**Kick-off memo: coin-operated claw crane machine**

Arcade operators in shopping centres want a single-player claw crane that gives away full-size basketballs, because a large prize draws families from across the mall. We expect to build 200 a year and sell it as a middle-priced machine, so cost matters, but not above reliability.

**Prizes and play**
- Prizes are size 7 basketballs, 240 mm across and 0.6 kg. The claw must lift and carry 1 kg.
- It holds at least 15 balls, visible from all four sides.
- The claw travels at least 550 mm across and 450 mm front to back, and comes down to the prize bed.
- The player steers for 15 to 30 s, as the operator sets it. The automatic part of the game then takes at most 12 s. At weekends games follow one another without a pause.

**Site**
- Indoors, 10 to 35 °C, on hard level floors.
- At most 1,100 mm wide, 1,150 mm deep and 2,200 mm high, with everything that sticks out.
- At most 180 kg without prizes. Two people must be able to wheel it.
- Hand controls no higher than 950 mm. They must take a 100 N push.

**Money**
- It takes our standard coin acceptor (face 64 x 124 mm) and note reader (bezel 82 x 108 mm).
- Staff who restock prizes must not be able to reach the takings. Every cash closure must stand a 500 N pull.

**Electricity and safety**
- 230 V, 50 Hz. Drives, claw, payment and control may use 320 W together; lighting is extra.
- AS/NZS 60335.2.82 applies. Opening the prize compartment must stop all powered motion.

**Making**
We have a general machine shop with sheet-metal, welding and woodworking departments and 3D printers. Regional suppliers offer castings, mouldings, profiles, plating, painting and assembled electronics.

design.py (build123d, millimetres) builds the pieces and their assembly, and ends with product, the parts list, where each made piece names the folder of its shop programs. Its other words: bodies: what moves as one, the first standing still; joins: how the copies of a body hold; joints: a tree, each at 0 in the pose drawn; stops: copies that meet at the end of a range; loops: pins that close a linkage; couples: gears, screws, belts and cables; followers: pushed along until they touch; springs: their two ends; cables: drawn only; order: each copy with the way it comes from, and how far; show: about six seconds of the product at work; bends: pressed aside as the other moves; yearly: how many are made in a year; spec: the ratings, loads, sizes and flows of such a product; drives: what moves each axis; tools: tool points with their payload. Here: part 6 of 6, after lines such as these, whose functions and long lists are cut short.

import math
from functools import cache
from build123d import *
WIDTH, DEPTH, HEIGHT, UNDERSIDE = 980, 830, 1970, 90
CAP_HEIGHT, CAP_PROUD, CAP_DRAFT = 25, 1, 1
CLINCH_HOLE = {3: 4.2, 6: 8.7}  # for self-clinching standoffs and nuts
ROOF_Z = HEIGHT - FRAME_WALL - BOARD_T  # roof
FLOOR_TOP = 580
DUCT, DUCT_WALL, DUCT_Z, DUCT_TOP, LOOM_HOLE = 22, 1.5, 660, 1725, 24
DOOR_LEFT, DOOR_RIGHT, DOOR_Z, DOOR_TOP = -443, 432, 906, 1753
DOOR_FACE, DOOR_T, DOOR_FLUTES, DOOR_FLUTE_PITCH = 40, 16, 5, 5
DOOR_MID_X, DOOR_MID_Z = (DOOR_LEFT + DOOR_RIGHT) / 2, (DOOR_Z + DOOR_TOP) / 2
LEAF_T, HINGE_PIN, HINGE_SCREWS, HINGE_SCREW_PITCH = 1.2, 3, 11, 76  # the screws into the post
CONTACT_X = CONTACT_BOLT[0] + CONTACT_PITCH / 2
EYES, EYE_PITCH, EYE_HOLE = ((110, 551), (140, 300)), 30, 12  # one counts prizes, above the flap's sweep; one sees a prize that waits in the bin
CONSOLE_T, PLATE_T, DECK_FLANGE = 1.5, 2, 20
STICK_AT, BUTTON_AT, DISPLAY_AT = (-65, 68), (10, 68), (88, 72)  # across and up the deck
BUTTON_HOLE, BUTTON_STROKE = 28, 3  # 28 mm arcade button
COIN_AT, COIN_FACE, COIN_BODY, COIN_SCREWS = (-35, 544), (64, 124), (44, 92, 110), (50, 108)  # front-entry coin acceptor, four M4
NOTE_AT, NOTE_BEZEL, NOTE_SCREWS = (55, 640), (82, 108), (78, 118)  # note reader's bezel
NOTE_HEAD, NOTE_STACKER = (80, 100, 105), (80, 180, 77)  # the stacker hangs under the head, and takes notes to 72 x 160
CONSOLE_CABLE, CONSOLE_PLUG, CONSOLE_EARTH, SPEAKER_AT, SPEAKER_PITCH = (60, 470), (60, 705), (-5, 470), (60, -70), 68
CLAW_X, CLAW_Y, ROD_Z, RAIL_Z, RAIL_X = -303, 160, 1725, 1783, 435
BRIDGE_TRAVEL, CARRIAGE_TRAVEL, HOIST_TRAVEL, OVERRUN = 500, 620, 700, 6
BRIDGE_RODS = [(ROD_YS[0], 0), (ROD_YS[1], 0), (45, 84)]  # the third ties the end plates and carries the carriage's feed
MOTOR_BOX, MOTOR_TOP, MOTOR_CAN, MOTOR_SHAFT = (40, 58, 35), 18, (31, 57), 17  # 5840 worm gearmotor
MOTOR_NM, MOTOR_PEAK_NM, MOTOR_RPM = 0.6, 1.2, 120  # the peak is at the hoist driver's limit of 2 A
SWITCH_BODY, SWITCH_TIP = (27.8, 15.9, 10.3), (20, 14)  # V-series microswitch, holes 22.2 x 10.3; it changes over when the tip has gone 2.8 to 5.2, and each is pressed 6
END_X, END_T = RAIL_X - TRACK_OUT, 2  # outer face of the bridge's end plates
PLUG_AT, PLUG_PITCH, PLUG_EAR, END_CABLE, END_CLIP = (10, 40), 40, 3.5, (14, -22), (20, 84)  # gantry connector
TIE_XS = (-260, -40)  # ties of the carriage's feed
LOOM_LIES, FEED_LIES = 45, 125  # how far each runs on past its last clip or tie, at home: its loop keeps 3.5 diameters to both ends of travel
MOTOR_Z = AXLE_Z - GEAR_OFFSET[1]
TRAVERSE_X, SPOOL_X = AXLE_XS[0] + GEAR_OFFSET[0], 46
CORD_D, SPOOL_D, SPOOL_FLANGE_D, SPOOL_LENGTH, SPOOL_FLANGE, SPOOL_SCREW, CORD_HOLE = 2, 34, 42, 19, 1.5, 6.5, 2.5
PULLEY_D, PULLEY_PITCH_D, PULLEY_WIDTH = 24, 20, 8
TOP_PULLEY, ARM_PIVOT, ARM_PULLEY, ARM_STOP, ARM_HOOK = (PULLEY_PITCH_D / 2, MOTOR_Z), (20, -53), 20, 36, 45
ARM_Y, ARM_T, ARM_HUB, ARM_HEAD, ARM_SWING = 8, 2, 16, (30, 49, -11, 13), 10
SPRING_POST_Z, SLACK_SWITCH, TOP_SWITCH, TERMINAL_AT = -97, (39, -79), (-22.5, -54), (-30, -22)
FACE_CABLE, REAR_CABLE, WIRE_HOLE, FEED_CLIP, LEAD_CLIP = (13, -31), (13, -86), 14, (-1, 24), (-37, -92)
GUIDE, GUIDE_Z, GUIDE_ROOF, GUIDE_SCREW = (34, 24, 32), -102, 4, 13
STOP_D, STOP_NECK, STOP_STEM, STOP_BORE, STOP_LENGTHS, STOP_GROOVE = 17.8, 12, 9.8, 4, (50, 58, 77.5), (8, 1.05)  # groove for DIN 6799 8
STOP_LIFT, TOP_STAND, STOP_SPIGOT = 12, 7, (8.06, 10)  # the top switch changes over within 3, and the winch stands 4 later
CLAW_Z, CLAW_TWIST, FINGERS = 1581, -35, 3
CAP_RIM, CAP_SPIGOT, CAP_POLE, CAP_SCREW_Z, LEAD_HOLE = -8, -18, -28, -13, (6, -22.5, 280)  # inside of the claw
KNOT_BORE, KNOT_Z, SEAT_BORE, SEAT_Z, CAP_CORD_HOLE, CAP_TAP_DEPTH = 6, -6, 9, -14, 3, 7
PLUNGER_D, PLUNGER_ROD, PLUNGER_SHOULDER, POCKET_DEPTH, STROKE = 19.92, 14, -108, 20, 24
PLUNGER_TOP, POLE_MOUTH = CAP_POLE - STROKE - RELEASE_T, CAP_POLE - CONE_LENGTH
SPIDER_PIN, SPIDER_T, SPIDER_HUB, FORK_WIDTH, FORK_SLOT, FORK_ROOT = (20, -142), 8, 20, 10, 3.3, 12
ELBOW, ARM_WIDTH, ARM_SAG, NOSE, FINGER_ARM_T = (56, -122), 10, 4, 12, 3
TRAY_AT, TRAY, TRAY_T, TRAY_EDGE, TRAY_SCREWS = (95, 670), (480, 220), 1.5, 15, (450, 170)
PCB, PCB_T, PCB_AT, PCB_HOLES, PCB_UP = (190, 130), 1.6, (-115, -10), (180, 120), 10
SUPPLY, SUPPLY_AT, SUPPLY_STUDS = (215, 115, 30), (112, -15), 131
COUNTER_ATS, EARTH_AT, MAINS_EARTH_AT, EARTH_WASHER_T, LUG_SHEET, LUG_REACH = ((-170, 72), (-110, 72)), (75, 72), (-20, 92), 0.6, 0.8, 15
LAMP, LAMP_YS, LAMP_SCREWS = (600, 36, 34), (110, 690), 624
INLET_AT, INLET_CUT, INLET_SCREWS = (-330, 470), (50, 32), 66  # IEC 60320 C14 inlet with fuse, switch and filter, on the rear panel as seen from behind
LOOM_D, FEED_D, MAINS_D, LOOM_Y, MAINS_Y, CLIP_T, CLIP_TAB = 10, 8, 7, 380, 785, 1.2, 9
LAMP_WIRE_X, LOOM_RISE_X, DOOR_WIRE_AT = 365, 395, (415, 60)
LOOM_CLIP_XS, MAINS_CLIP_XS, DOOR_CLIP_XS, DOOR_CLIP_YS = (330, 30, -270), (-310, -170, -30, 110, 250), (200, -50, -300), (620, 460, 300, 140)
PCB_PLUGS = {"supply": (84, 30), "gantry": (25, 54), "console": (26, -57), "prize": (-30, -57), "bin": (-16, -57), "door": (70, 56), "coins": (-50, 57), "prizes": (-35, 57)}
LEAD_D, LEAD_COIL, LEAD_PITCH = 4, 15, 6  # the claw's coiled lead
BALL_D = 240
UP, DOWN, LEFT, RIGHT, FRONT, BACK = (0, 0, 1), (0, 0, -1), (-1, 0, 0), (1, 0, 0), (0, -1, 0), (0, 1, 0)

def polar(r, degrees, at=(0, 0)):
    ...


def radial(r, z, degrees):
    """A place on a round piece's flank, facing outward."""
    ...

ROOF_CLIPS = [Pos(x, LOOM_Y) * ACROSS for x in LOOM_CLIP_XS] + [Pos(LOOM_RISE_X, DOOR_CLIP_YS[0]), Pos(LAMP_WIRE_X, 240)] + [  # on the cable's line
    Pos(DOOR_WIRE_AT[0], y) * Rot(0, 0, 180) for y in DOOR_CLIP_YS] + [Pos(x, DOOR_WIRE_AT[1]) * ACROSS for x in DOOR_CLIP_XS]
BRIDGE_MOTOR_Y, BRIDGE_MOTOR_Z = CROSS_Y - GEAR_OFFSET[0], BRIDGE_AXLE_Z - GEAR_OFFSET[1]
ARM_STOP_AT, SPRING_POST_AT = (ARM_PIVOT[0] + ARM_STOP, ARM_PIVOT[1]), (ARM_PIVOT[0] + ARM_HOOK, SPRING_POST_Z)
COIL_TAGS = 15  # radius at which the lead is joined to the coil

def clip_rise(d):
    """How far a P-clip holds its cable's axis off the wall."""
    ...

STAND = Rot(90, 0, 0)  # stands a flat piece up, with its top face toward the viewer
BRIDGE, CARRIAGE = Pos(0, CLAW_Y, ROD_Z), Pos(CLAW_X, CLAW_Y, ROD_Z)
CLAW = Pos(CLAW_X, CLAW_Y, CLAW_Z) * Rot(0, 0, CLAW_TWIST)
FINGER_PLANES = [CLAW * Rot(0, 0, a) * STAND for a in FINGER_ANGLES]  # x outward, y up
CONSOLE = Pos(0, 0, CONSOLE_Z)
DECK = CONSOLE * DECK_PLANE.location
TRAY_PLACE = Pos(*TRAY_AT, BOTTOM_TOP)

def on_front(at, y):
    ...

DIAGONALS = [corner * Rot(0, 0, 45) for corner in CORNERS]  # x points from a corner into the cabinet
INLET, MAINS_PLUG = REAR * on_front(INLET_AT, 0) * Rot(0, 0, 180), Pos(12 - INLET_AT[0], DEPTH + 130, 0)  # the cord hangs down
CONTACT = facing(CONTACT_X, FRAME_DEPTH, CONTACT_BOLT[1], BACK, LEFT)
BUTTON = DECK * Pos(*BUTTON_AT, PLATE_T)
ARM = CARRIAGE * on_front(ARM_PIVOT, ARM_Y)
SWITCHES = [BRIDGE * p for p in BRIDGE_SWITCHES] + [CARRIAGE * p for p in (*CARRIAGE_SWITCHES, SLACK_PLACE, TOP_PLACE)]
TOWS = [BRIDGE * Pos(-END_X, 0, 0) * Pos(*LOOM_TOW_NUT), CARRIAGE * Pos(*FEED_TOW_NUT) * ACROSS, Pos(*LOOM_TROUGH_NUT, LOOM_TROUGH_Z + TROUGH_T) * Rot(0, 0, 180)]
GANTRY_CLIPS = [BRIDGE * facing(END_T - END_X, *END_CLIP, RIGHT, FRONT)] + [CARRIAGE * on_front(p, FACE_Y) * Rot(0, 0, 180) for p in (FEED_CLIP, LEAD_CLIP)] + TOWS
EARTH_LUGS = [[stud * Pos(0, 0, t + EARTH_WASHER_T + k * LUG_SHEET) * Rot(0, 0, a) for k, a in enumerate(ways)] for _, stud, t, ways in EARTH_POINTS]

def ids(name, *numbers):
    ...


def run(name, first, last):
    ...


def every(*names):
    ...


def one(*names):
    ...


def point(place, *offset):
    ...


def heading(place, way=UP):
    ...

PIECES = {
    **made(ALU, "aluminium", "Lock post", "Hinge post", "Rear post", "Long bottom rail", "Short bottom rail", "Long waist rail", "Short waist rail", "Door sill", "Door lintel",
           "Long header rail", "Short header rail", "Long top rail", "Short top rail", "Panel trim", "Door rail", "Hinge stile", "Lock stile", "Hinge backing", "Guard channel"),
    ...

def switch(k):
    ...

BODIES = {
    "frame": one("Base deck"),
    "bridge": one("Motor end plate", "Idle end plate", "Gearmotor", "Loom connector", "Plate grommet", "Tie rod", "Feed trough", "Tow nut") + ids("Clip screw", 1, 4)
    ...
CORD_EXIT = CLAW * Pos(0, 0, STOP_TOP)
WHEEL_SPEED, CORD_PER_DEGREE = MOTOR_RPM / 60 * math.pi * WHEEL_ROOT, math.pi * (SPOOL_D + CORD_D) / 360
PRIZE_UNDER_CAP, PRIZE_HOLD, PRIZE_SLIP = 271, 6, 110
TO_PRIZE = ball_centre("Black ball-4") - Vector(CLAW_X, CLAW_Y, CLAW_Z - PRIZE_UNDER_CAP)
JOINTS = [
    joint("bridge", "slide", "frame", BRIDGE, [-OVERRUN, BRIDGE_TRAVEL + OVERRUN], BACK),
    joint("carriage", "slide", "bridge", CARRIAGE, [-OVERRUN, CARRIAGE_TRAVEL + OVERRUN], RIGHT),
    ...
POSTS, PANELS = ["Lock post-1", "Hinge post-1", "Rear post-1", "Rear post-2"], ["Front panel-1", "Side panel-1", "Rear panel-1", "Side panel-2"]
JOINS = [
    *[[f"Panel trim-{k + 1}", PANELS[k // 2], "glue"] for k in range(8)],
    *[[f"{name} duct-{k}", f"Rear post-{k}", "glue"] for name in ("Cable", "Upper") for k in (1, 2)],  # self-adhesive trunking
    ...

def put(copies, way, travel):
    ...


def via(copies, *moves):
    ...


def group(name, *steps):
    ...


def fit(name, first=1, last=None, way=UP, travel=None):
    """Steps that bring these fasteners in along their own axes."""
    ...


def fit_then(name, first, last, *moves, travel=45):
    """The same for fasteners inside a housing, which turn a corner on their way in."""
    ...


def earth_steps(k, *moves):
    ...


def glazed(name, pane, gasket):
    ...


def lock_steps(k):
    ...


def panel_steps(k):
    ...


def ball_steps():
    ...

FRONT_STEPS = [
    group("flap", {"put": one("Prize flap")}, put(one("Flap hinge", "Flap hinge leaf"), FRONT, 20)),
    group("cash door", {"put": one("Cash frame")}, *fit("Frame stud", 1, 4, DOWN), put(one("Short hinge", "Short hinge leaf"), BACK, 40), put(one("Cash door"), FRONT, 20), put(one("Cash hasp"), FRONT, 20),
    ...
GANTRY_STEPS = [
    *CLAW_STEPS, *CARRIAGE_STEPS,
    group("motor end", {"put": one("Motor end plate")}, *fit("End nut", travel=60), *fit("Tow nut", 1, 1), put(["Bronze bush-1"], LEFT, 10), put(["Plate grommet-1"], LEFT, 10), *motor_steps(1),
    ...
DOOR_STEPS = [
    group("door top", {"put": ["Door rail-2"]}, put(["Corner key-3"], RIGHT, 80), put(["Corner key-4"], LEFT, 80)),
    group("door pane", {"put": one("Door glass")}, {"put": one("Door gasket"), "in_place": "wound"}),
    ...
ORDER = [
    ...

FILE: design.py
    put(POSTS, UP, 110), *fit("Post screw", 1, 12), *earth_steps(3), *earth_steps(4), put(run("Corner cap", 1, 4), DOWN, 40), *fit("Corner screw", 1, 4, travel=45),
    group("tray", {"put": one("Electronics tray")}, *fit("Tray stud", way=DOWN), *fit("Earth stud", 1, 2, DOWN), *fit("Board standoff", way=DOWN), put(one("Control board", "Power supply") + ids("Audit counter", 1, 2), UP, 30),
          *fit("Board screw"), *fit("Tray nut"), *earth_steps(1), *earth_steps(2)),
    put(["@tray"], UP, 50), *fit("Tray screw"), put(one("Cash box"), UP, 50),
    *FRONT_STEPS, put(["@front"], UP, 1900),
    group("vault", {"put": one("Vault wall")}, put(one("Vault lid"), UP, 20)), via(["@vault"], (0, 12, 0), (0, 0, 700)), *fit("Vault screw"),
    group("chute", {"put": one("Chute liner")}, put(one("Chute ramp"), LEFT, 340), put(ids("Prize sensor", 1, 2), RIGHT, 30), *fit("Sensor screw")),
    via(["@chute"], (0, 25, 0), (0, 0, 700)), *fit_then("Liner screw", 1, 2, (60, 0, 0), (0, 0, 500), travel=20), *fit("Liner screw", 3), *fit("Liner front screw"),
    group("service door", {"put": one("Service frame")}, *fit("Frame stud", 5, 8, DOWN), *fit("Earth stud", 5, 5, DOWN), put(["Long hinge-2", "Long hinge leaf-2"], FRONT, 40), put(one("Service door"), BACK, 20),
          *fit("Earth stud", 6, 6, DOWN)),
    group("rear", *panel_steps(3), put(["@service door"], BACK, 40), *fit("Frame washer", 5, 8), *fit("Frame nut", 5, 8), *earth_steps(5), *earth_steps(6), *lock_steps(5),
          put(one("Mains inlet"), BACK, 60), *fit("Inlet screw")),
    group("right", *panel_steps(2)), group("left", *panel_steps(4)),
    *[put(["@" + name], UP, 1900) for name in ("rear", "right", "left")],
    put(one("Prize floor"), UP, 1400), *fit("Floor screw"), put(ids("Guard channel", 1, 2), UP, 60), *fit("Channel screw"), *fit("Liner top screw"),
    put(ids("Long waist rail", 1, 2) + ids("Short waist rail", 1, 2), UP, 1350), put(run("Waist bracket", 1, 4), UP, 1350), *fit("Bracket screw", 1, 12), put(one("Chute guard"), UP, 100),
    put(ids("Cable duct", 1, 2), UP, 1300),
    *glazed("strip", "Strip glass-1", "Strip gasket-1"), put(one("Door sill"), UP, 1100), put(ids("Sill bracket", 1, 2), UP, 1100), *fit("Bracket screw", 25, 28),
    *glazed("right pane", "Side glass-1", "Side gasket-1"), *glazed("left pane", "Side glass-2", "Side gasket-2"), *glazed("rear pane", "Rear glass-1", "Rear gasket-1"),
    put(one("Door lintel", "Long header rail") + ids("Short header rail", 1, 2), UP, 220), put(run("Gantry bracket", 1, 4), UP, 220), *fit("Bracket screw", 13, 24),
    put(one("Door contact"), BACK, 30), *fit("Contact screw"), *fit("Contact bolt"), *fit("Contact nut"),
    *GANTRY_STEPS, put(["@gantry"], UP, 700), *fit("Rail screw"), put(ids("Upper duct", 1, 2), UP, 160),
    *[step for side in ("Long", "Short") for k in (1, 2) for step in glazed(f"{side.lower()} header {k}", f"{side} header pane-{k}", f"{side} header gasket-{k}")],
    put(run("Roof bracket", 1, 4), UP, 60), *fit_then("Post screw", 13, 16, (0, 0, 80)),
    group("loom trough", {"put": one("Loom trough")}, *fit("Tow nut", 3, 3), put(["Loom clip-3"], UP, 130), *fit("Clip screw", 6, 6, travel=130)),
    group("roof", {"put": one("Roof")}, put(ids("Lamp", 1, 2) + run("Cable clip", 1, len(ROOF_CLIPS)) + run("Mains clip", 1, len(MAINS_CLIP_XS)), DOWN, 20), put(["@loom trough"], DOWN, 20),
          *fit("Roof screw")),
    put(["@roof"], UP, 200), *fit("Roof bracket screw"),
    *[put(ids(f"{side} top rail", 1, 2), UP, 40) for side in ("Long", "Short")], *fit("Flange screw", 13, 24), put(run("Corner cap", 5, 8), UP, 40), *fit("Corner screw", 5, 8, travel=45),
    *ball_steps(),
    group("door hinge", {"put": one("Door hinge", "Door hinge leaf")}, *fit("Leaf nut")), put(["@door hinge"], FRONT, 50), *fit_then("Hinge screw", 1, HINGE_SCREWS, (0, -60, 0)), *DOOR_STEPS,
    # The door is screwed to its hinge while that stands open
    {**via(["@glass door"], (12, 0, 0), (0, -60, 0)), "turn": {"at": [DOOR_LEFT, DOOR_T, DOOR_MID_Z], "axis": UP, "angle": -2.5}}, *fit("Stile screw"),
    group("locking bar", {"put": one("Locking bar")}, put(one("Bar lug"), RIGHT, 30)), put(["@locking bar"], RIGHT, 320),
    *[step for k in (1, 2, 3) for step in (put([f"Padlock-{k}"], DOWN, 60), put([f"Padlock shackle-{k}"], RIGHT, 45))],
    put(one("Cord connector"), BACK, 30), put(one("Mains plug"), BACK, 30),
]


def laid(body, place, *corners):
    """A run of cable on one body, from corner to corner."""
    return body, [(place * Pos(c)).position if isinstance(c, tuple) else c.position for c in corners]


def marks(body, pairs):
    return [[body, [round(v, 2) for v in at], [round(v, 4) for v in way.normalized()]] for at, way in pairs]

def cable(d, finish, *runs):
    """Its corners are rounded to 3.5 diameters; between two runs it hangs free."""
    through = []
    for body, corners in runs:
        ways = [(b - a).normalized() for a, b in zip(corners, corners[1:])]
        bends = [(at + way * k * 3.5 * d * math.tan(math.radians(a.get_angle(b)) / 2), way) for at, a, b in zip(corners[1:], ways, ways[1:]) for k, way in ((-1, a), (1, b))]
        through += marks(body, [(corners[0], ways[0]), *bends, (corners[-1], ways[-1])])
    return {"d": d, "finish": finish, "through": through}


def twin(d, *runs):
    """A red and a black core side by side."""
    return [cable(d, finish, *((body, [c + Vector(k, k, k) * 0.45 * d for c in corners]) for body, corners in runs)) for k, finish in ((-1, RED), (1, BLACK))]


def off_lug(lug, reach=9):
    """Where a wire leaves a ring lug, and a point further out."""
    return [lug * Pos(LUG_REACH + out, 0, 2.2) for out in (0, reach)]


def earth(k, *corners):
    """An earth wire from lug k of the tray's stud."""
    return cable(3, EARTH, fixed(*off_lug(EARTH_LUGS[0][k - 1]), *corners))


def wrapped(centre, radius, *degrees):
    """The cord's way round a wheel of the carriage."""
    hand = math.copysign(90, degrees[1] - degrees[0])
    return marks("carriage", [((CARRIAGE * on_front(polar(radius, a, centre), 0)).position, Vector(heading(STAND, (*polar(1, a + hand), 0)))) for a in degrees])


def coiled(body, spine, side):
    """Turns of the lead round a spine that lies square to `side`."""
    turns = round(spine.length / LEAD_PITCH)

    def at(turn):
        u = min(max(turn / turns, 0), 1)
        swell = math.sin(math.pi / 2 * min(1, turn, turns - turn)) ** 2
        x, y = polar(swell * LEAD_COIL / 2, 360 * turn)
        return spine @ u + side * x + side.cross(spine % u) * y
    return marks(body, [(at(k / 4), at(k / 4 + 0.01) - at(k / 4 - 0.01)) for k in range(4 * turns + 1)])


def in_clip(d, along):
    return Pos(d / 2 + CLIP_TAB, along, clip_rise(d))


def coiled_lead():
    top, low, rise = (GANTRY_CLIPS[2] * in_clip(LEAD_D, 14)).position, CLAW_Z - 106, (CLAW * radial(40, 0, LEAD_HOLE[2])).position
    down, up = Vector(top.X, CLAW_Y - 48, low), Vector(rise.X, rise.Y, low)
    middle, side = (top + down) / 2, (up - down).cross(Vector(UP)).normalized()
    hook = Wire([Line(middle + (down - top) * 0.015, down), TangentArc(down, up, tangent=DOWN), Line(up, up + Vector(UP) * 18)])
    start = cable(LEAD_D, BLACK, laid("carriage", CARRIAGE, (-46, 6, TERMINAL_AT[1] - 8), (-48, 6, -76), *(GANTRY_CLIPS[2] * in_clip(LEAD_D, y) for y in (-7, 12))))
    end = cable(LEAD_D, BLACK, laid("claw", CLAW * Rot(0, 0, LEAD_HOLE[2]), (40, 0, -86), (40, 0, LEAD_HOLE[1]), (COIL_TAGS, 0, LEAD_HOLE[1])))
    return {**start, "through": start["through"] + coiled("carriage", Line(top, middle), side) + coiled("claw", hook, side) + end["through"]}


def up_the_corner(k, out, aside, low, high):
    """Through the prize floor, and straight up both ducts of rear corner k."""
    hole = out + LOOM_HOLE / 2
    return [DIAGONALS[k] * Pos(p) for p in ((hole, aside, low), (hole, aside, FLOOR_TOP + 10), (out, aside, DUCT_Z - 35), (out, aside, high))]


def plug(name, up=0):
    return TRAY_PLACE * Pos(*PCB_AT, PCB_UP + PCB_T + 7 + up) * Pos(*PCB_PLUGS[name])


def tab(k, out=0):
    """A point on, or beyond, the tabs of microswitch k."""
    return SWITCHES[k - 1] * Pos(-SWITCH_BODY[0] / 2 - 6 - out, 0, 0)


def fixed(*corners):
    return laid("frame", Pos(), *corners)


BLACK, GREY, RED, EARTH = "black rubber", "#77777a plastic", "#b8241c plastic", "#7fae22 plastic"
LOOM_Z, MAINS_Z, LAMP_Z, PSU = ROOF_Z - clip_rise(LOOM_D), ROOF_Z - clip_rise(MAINS_D), ROOF_Z - 21, TRAY_PLACE * Pos(*SUPPLY_AT, 20)
IN_CONSOLE = Pos(CONSOLE_PLUG[0], -CONSOLE_T, CONSOLE_PLUG[1])
IN_BRIDGE, IN_CARRIAGE = BRIDGE * Pos(END_T - END_X, 0, 0), CARRIAGE * Pos(FACE_CABLE[0], 0, FACE_CABLE[1])
CORD_SLANT = 12  # of the cord between its two pulleys
# Supply rails
#   230 V, 1.6 A: plug, cord, fused and switched inlet; from there by a sheathed three-core cable to the power supply's terminals, and on by a sheathed cable in both left ducts and clips to both lamps.
#   The inlet's earth has a stud of its own on the tray. From the tray's other stud go the power supply, both rear feet (three screws each into their posts), the console,
#   and the service door and its frame. The top rails come near double-insulated cable only.
#   48 V, 6.7 A: power supply to J1 and F1 (6.3 A); feeds both step-down converters and, through F2 (2.5 A) and the door relay K2, the claw coil (1.9 A).
#   24 V, 5 A: U1 on the board, through the door relay K1 to the three motor bridges, which take 4.7 A together at their limits. 12 V, 3 A: U2. 5 V, 0.5 A: U3.
# Drivers and inputs
#   bridge motor: U5 (DRV8871, limited to 1.4 A), J2, gantry loom, loom connector, its own pair.
#   carriage motor: U6 (1.4 A); hoist motor: U7 (2 A); claw coil: Q1 with flyback diode. All by J2, gantry loom, sheathed feed and junction block; the coil by the coiled lead and its cut-out.
#   front and rear switch: by J2 and the loom connector; left, right, top and slack switch: by J2, the feed and the junction block. Each input is pulled up to 12 V and filtered.
#   door contact: J5; it drops K1 and K2, and so cuts the motors and the claw, when the glass door opens. The inlet's switch cuts everything.
#   joystick, drop button, coin acceptor, note reader, their inhibit line, display and speaker (U8): J3, console loom, loom connector, a lead to each.
#   prize sensor: J4. Bin sensor: J9; no game starts while it sees a prize. Tilt switch, test and service buttons and price switches are on the board.
#   Coin counter: Q2 and J6. Prize counter: Q3 and J7. The worms hold the axes: there are no brakes or encoders. A drop ends at the slack switch, or after 3.1 s, which is 700 of cord; a lift ends at the top switch, or after 4 s.
CABLES = [
    {"d": CORD_D, "finish": "#d8d4c8 cord", "through": wrapped((SPOOL_X, MOTOR_Z), (SPOOL_D + CORD_D) / 2, 90, 45, 0, -16) + wrapped((ARM_PIVOT[0] + ARM_PULLEY, ARM_PIVOT[1]), PULLEY_PITCH_D / 2, -16, -53, -90, -130, CORD_SLANT - 180)
     + wrapped(TOP_PULLEY, PULLEY_PITCH_D / 2, CORD_SLANT, 50, 90, 135, 180) + [["carriage", point(CORD_EXIT), DOWN], ["claw", point(CLAW, 0, 0, KNOT_Z), DOWN]]},
    coiled_lead(),
    # mains
    cable(MAINS_D, BLACK, fixed(MAINS_PLUG * Pos(0, 0, 15), MAINS_PLUG * Pos(0, -118, 15), INLET * Pos(12, 34, 12))),
    cable(MAINS_D, BLACK, fixed(PSU * Pos(-100, SUPPLY[1] / 2, 2), PSU * Pos(-100, 140, 2), (-380, 795, 142), *up_the_corner(3, 61, -5.5, 200, LAMP_Z), (-370, MAINS_Y, MAINS_Z), (300, MAINS_Y, MAINS_Z),
                                (345, 750, LAMP_Z), (345, 698, LAMP_Z), (LAMP[0] / 2, 698, LAMP_Z))),
    cable(3, EARTH, fixed(*off_lug(EARTH_LUGS[1][0], 14), PSU * Pos(-88, SUPPLY[1] / 2 + 20, -3))),
    earth(2, (153, 774, 150), (135, 803, 150), (-385, 803, 150), *off_lug(EARTH_LUGS[3][0], 14)[::-1]),
    earth(4, PSU * Pos(-85, SUPPLY[1] / 2, -12)),
    earth(5, (330, 738, 135), (420, 725, 175), *off_lug(EARTH_LUGS[2][0], 16)[::-1]),
    earth(1, (215, 765, 150), (150, 790, 185), (-70, 800, 200), *off_lug(EARTH_LUGS[4][0], 25)[::-1]),
    # the service door's earth has a loop of slack, so that the door opens flat
    cable(3, EARTH, fixed(*off_lug(EARTH_LUGS[4][1], 20), (-120, 770, 200), (-135, 758, 230)), laid("service door", Pos(), (-170, 795, 262), *off_lug(EARTH_LUGS[5][0], 25)[::-1])),
    earth(3, (87, 738, 126), (87, 600, 126), (87, 575, 147), (87, 540, 147), (182, 480, 123), (182, 62, 123), (182, 62, CONSOLE_CABLE[1]),
          *[(x, y, CONSOLE_CABLE[1]) for x, y in ((53, 62), (53, -16), (35, -16))], *off_lug(EARTH_LUGS[6][0], 12)[::-1]),
    cable(MAINS_D, BLACK, fixed(INLET * Pos(0, INLET_CUT[1] / 2, -33), INLET * Pos(0, 328, -33), PSU * Pos(-88, 142, 2), PSU * Pos(-88, SUPPLY[1] / 2, 2))),
    cable(5, GREY, fixed((LAMP[0] / 2, 682, LAMP_Z), *[(LAMP_WIRE_X, y, z) for y, z in ((682, LAMP_Z), (350, LAMP_Z), (290, LOOM_Z), (200, LOOM_Z), (LAMP_YS[0], LAMP_Z))], (LAMP[0] / 2, LAMP_YS[0], LAMP_Z))),
    # base
    *twin(2.4, fixed(PSU * Pos(-SUPPLY[0] / 2, 35, -2), plug("supply") * Pos(4, 0, 0))),
    *[core for name, (x, y) in zip(("coins", "prizes"), COUNTER_ATS) for core in twin(1.4, fixed(plug(name), plug(name, 45), TRAY_PLACE * Pos(x + 12, y, 64), TRAY_PLACE * Pos(x + 12, y, TRAY_T + 36)))],
    *[cable(4, GREY, fixed(plug(name), plug(name, 50), (-110, 520, low), (-137, 400, z - 60), (-137, y + 100, z), (-137, y + 20, z))) for name, low, (y, z) in zip(("prize", "bin"), (210, 185), EYES)],
    *twin(1.4, fixed(plug("door"), plug("door", 75), *up_the_corner(2, 70, 7.5, 215, 1905), (DOOR_WIRE_AT[0], 660, LOOM_Z), (*DOOR_WIRE_AT, LOOM_Z), (CONTACT_X, DOOR_WIRE_AT[1], LOOM_Z),
                     (CONTACT_X, 36, 1900), (CONTACT_X, 36, 1800), CONTACT * Pos(0, 5, 4))),
    # console
    cable(8, GREY, fixed(plug("console"), plug("console", 50), (140, 530, 185), (172, 460, 126), (172, 50, 126), (172, 50, CONSOLE_CABLE[1]), (CONSOLE_CABLE[0], 50, CONSOLE_CABLE[1]),
                         (CONSOLE_CABLE[0], -22, CONSOLE_CABLE[1]), IN_CONSOLE * Pos(0, -12, -11))),
    cable(4, GREY, laid("frame", IN_CONSOLE, (-8, -7, 11), (-8, -7, 57), (-125, -7, 57), DECK * Pos(*STICK_AT) * Pos(0, 30, -25))),
    *twin(1.4, laid("frame", IN_CONSOLE, (-6, -20, 4), (-6, -45, 4), BUTTON * Pos(0, 0, -55), BUTTON * Pos(0, 0, -30))),
    cable(4, GREY, laid("frame", IN_CONSOLE, (6, -20, 4), (6, -45, 4), DECK * Pos(*DISPLAY_AT, -40), DECK * Pos(*DISPLAY_AT, -14))),
    *twin(1.4, laid("frame", IN_CONSOLE, (10, -5, -11), (24, -5, -100), (24, -5, -318.5), *[CONSOLE * Pos(SPEAKER_AT[0], SPEAKER_AT[1] + y, 18.5) for y in (40, 16)])),
    *[cable(4, GREY, laid("frame", IN_CONSOLE, (13, -y, -5), (x, -y, -5), (x, -y, z), (x, -50, z)), laid("payment door", Pos(), *on_door)) for x, y, z, on_door in (
        (62, 9, -305, ((110, -105, 400), (4, -105, 400), (4, -105, 520), (COIN_AT[0] + COIN_BODY[0] / 2, -105, 520))),
        (55, 15, -85, ((112, -92, 620), (112, -112, 620), (NOTE_AT[0] + NOTE_HEAD[0] / 2, -112, 620))))],
    # gantry
    cable(LOOM_D, GREY, fixed(plug("gantry"), plug("gantry", 110), *up_the_corner(2, 62.5, 4.3, 250, LAMP_Z), (LOOM_RISE_X, 690, LOOM_Z), (LOOM_RISE_X, LOOM_Y, LOOM_Z), (-348, LOOM_Y, LOOM_Z), (-348, LOOM_Y, 1875),
                              *(TOWS[2] * in_clip(LOOM_D, y) for y in (65, -LOOM_LIES))),
          laid("bridge", IN_BRIDGE, *(TOWS[0] * in_clip(LOOM_D, y) for y in (10, -20)), *(GANTRY_CLIPS[0] * in_clip(LOOM_D, y) for y in (-100, 14)), (15, 6, PLUG_AT[1] + 13))),
    *twin(1.4, laid("bridge", IN_BRIDGE, (17, 18, 27), (17, 22, -32), (17, BRIDGE_MOTOR_Y - MOTOR_CAN[0] / 2, -32))),
    *[core for k, y in ((1, END_CABLE[0] - 2), (2, END_CABLE[0] + 2)) for core in twin(1.2, laid("bridge", IN_BRIDGE, (12, y - 6, 27), (12, y, END_CABLE[1]), (-14, y, END_CABLE[1]), tab(k, 14), tab(k)))],
    cable(FEED_D, "#b9bcc0 plastic", laid("bridge", IN_BRIDGE, (20, 15, 46), (38, 15, 46), (75, 25, 93), *[(x, BRIDGE_RODS[2][0], z) for x, z in ((130, 93.2), (375, 93.2), (384, 94.1))],
                                          BRIDGE * Pos(TIE_XS[1] + FEED_LIES, BRIDGE_RODS[2][0], 94.1)),
          laid("carriage", CARRIAGE, *(TOWS[1] * in_clip(FEED_D, y) for y in (-10, 24)), *(GANTRY_CLIPS[1] * in_clip(FEED_D, y) for y in (-130, 12)), (-17, 6, TERMINAL_AT[1] + 8))),
    *[core for x0, y, x, y1, end in ((-29, -9, -2, 37, TRAVERSE_X + MOTOR_CAN[0] / 2), (-33, -13, 2, 31, SPOOL_X - MOTOR_CAN[0] / 2))
      for core in twin(1.4, laid("carriage", IN_CARRIAGE, (x0, 2, 4), (x0, y, 4), (x, y, -2), (x, y1, -2), (x, y1, -61), (end - FACE_CABLE[0], y1, -61)))],
    *[core for k, x0, y, x in ((3, -29, -9, -2), (4, -33, -13, 2))
      for core in twin(1.2, laid("carriage", IN_CARRIAGE, (x0, 2, 13), (x0, y, 13), (x, y, 2), (x, 44, 2), (x, 44, -55), (x, 66, -55), tab(k, 12), tab(k)))],
    *twin(1.2, laid("carriage", CARRIAGE, (-25, 2, -26), (-25, -20, -26), (21, -20, -96), (21, 7, -96), (21, 7, SLACK_SWITCH[1] - 4))),
    *twin(1.2, laid("carriage", CARRIAGE, (-41, 4, -30), (-41, 1, -86), tab(6, 12), tab(6))),
]

product = {
    "name": "Prize Depot Large claw crane",
    "yearly": 200,
    "pieces": PIECES,
    "bodies": BODIES,
    "joins": JOINS,
    "joints": JOINTS,
    "drives": [
        # The motors have no brakes: their worms hold. The wheels slip before a motor stalls, and that limits the forces
        {"joint": "bridge", "by": ["Gearmotor-1", "Motor shaft-1"], "rated": 36, "peak": 45, "speed": round(WHEEL_SPEED), "brake": True},
        {"joint": "carriage", "by": ["Gearmotor-2", "Motor shaft-2"], "rated": 20, "peak": 24, "speed": round(WHEEL_SPEED), "brake": True},
        {"joint": "winch", "by": ["Gearmotor-3", "Motor shaft-3"], "rated": MOTOR_NM, "peak": MOTOR_PEAK_NM, "speed": MOTOR_RPM * 6, "brake": True},
        {"joint": "grip", "by": ["Claw coil-1", "Claw plunger-1"], "rated": 36, "peak": 45, "speed": 95},
    ],
    "tools": [{"on": "Claw spider-1", "at": point(CLAW, 0, 0, SPIDER_PIN[1] - BALL_D / 2), "payload_kg": 1}],
    "stops": [
        {"joint": "bridge", "at": -OVERRUN, "between": ["Lift guard-1", "Rail buffer-1"]}, {"joint": "bridge", "at": BRIDGE_TRAVEL + OVERRUN, "between": ["Lift guard-2", "Rail buffer-2"]},
        {"joint": "carriage", "at": -OVERRUN, "between": ["Lift guard-5", "Rod buffer-1"]}, {"joint": "carriage", "at": CARRIAGE_TRAVEL + OVERRUN, "between": ["Lift guard-6", "Rod buffer-2"]},
        {"joint": "grip", "at": 0, "between": one("Claw plunger", "Plunger sleeve")}, {"joint": "grip", "at": STROKE, "between": one("Release washer", "Claw cap")},
        {"joint": "top stop", "at": 0, "between": one("Stop clip", "Stop guide")}, {"joint": "top stop", "at": STOP_LIFT, "between": one("Stop tube", "Stop guide")},
        *[{"joint": "slack arm", "at": at, "between": one("Slack arm", "Arm post")} for at in (0, ARM_SWING)],
        *[{"joint": "drop button", "at": at, "between": one("Drop button cap", "Drop button")} for at in (0, BUTTON_STROKE)],
        {"joint": "prize flap", "at": 0, "between": one("Prize flap", "Flap rim")}, {"joint": "glass door", "at": 0, "between": one("Door rail", "Door sill")},
    ],
    "loops": [{"between": [f"finger {k}", f"link {k}"], "at": point(p, *ELBOW, 0), "axis": heading(p)} for k, p in enumerate(FINGER_PLANES, 1)],
    "couples": [
        {"follows": "cross shaft", "drive": "bridge", "friction": True, "between": ["Wheel tyre-1", "Gantry rail-1"]},
        {"follows": "bridge rotor", "drive": "cross shaft", "ratio": -1, "between": ids("Drive gear", 2, 1)},
        {"follows": "left idler", "drive": "cross shaft", "between": one("Bridge idler", "Bridge wheel"), "belt": "Bridge belt-1"},
        {"follows": "right idler", "drive": "cross shaft", "between": one("Plain idler", "Plain wheel"), "belt": "Bridge belt-2"},
        {"follows": "drive axle", "drive": "carriage", "friction": True, "between": ["Wheel tyre-6", "Bridge rod-2"]},
        {"follows": "carriage rotor", "drive": "drive axle", "ratio": -1, "between": ids("Drive gear", 4, 3)},
        {"follows": "idle axle", "drive": "drive axle", "between": ids("Carriage wheel", 4, 2), "belt": "Carriage belt-1"},
        {"follows": "hoist", "drive": "winch", "ratio": CORD_PER_DEGREE, "drum": "Cord spool-1"},
    ],
    "followers": [{"joint": "top stop", "between": one("Stop tube", "Claw cap"), "toward": -1}],
    # The trip screws are set to press the end switches 6 at the buffers
    "bends": [[switch(k)[1], other] for k, other in enumerate(every("Trip screw") + one("Slack arm", "Stop cam"), 1)],
    "springs": [
        {"copy": "Arm spring-1", "from": ["carriage", point(CARRIAGE, SPRING_POST_AT[0], ARM_Y - ARM_T / 2, SPRING_POST_Z + CLINCH_HOLE[3] / 2)], "to": ["slack arm", point(ARM, ARM_HOOK, ARM_HEAD[2], ARM_T / 2)]},
        {"copy": "Stop spring-1", "from": ["carriage", point(CARRIAGE, 0, 0, GUIDE_Z + GUIDE[2] - GUIDE_ROOF)], "to": ["top stop", point(CLAW, 0, 0, STOP_LENGTHS[0])]},
        {"copy": "Claw spring-1", "from": ["claw", point(CLAW, 0, 0, SEAT_Z)], "to": ["plunger", point(CLAW, 0, 0, PLUNGER_TOP - POCKET_DEPTH)]},
    ],
    "cables": CABLES,
    "order": ORDER,
    "show": [
        {"move": {"joystick.tilt": 8, "joystick.lean": 8}, "seconds": 0.2}, {"move": {"bridge": 400, "carriage": 560}, "seconds": 1.4},
        {"move": {"joystick.tilt": -8, "joystick.lean": -8}, "seconds": 0.2}, {"move": {"bridge": TO_PRIZE.Y, "carriage": TO_PRIZE.X}, "seconds": 0.7},
        {"move": {"joystick.tilt": 0, "joystick.lean": 0, "drop button": BUTTON_STROKE}, "seconds": 0.2},
        {"move": {"winch": -TO_PRIZE.Z / CORD_PER_DEGREE, "drop button": 0}, "seconds": 1}, {"move": {"grip": PRIZE_HOLD}, "seconds": 0.2},
        {"move": {"winch": (-TO_PRIZE.Z - PRIZE_SLIP) / CORD_PER_DEGREE, "grip": 0}, "seconds": 0.3}, {"move": {"winch": -TOP_STAND / CORD_PER_DEGREE, "grip": STROKE}, "seconds": 0.8},
        {"move": {"bridge": 0, "carriage": 0}, "seconds": 1}, {"move": {"grip": 0, "winch": 0}, "seconds": 0.4},
    ],
    "spec": {"size": [WIDTH + 2 * CAP_PROUD, None, None], "grams": 155000, "volts": 230, "watts": 320},
}
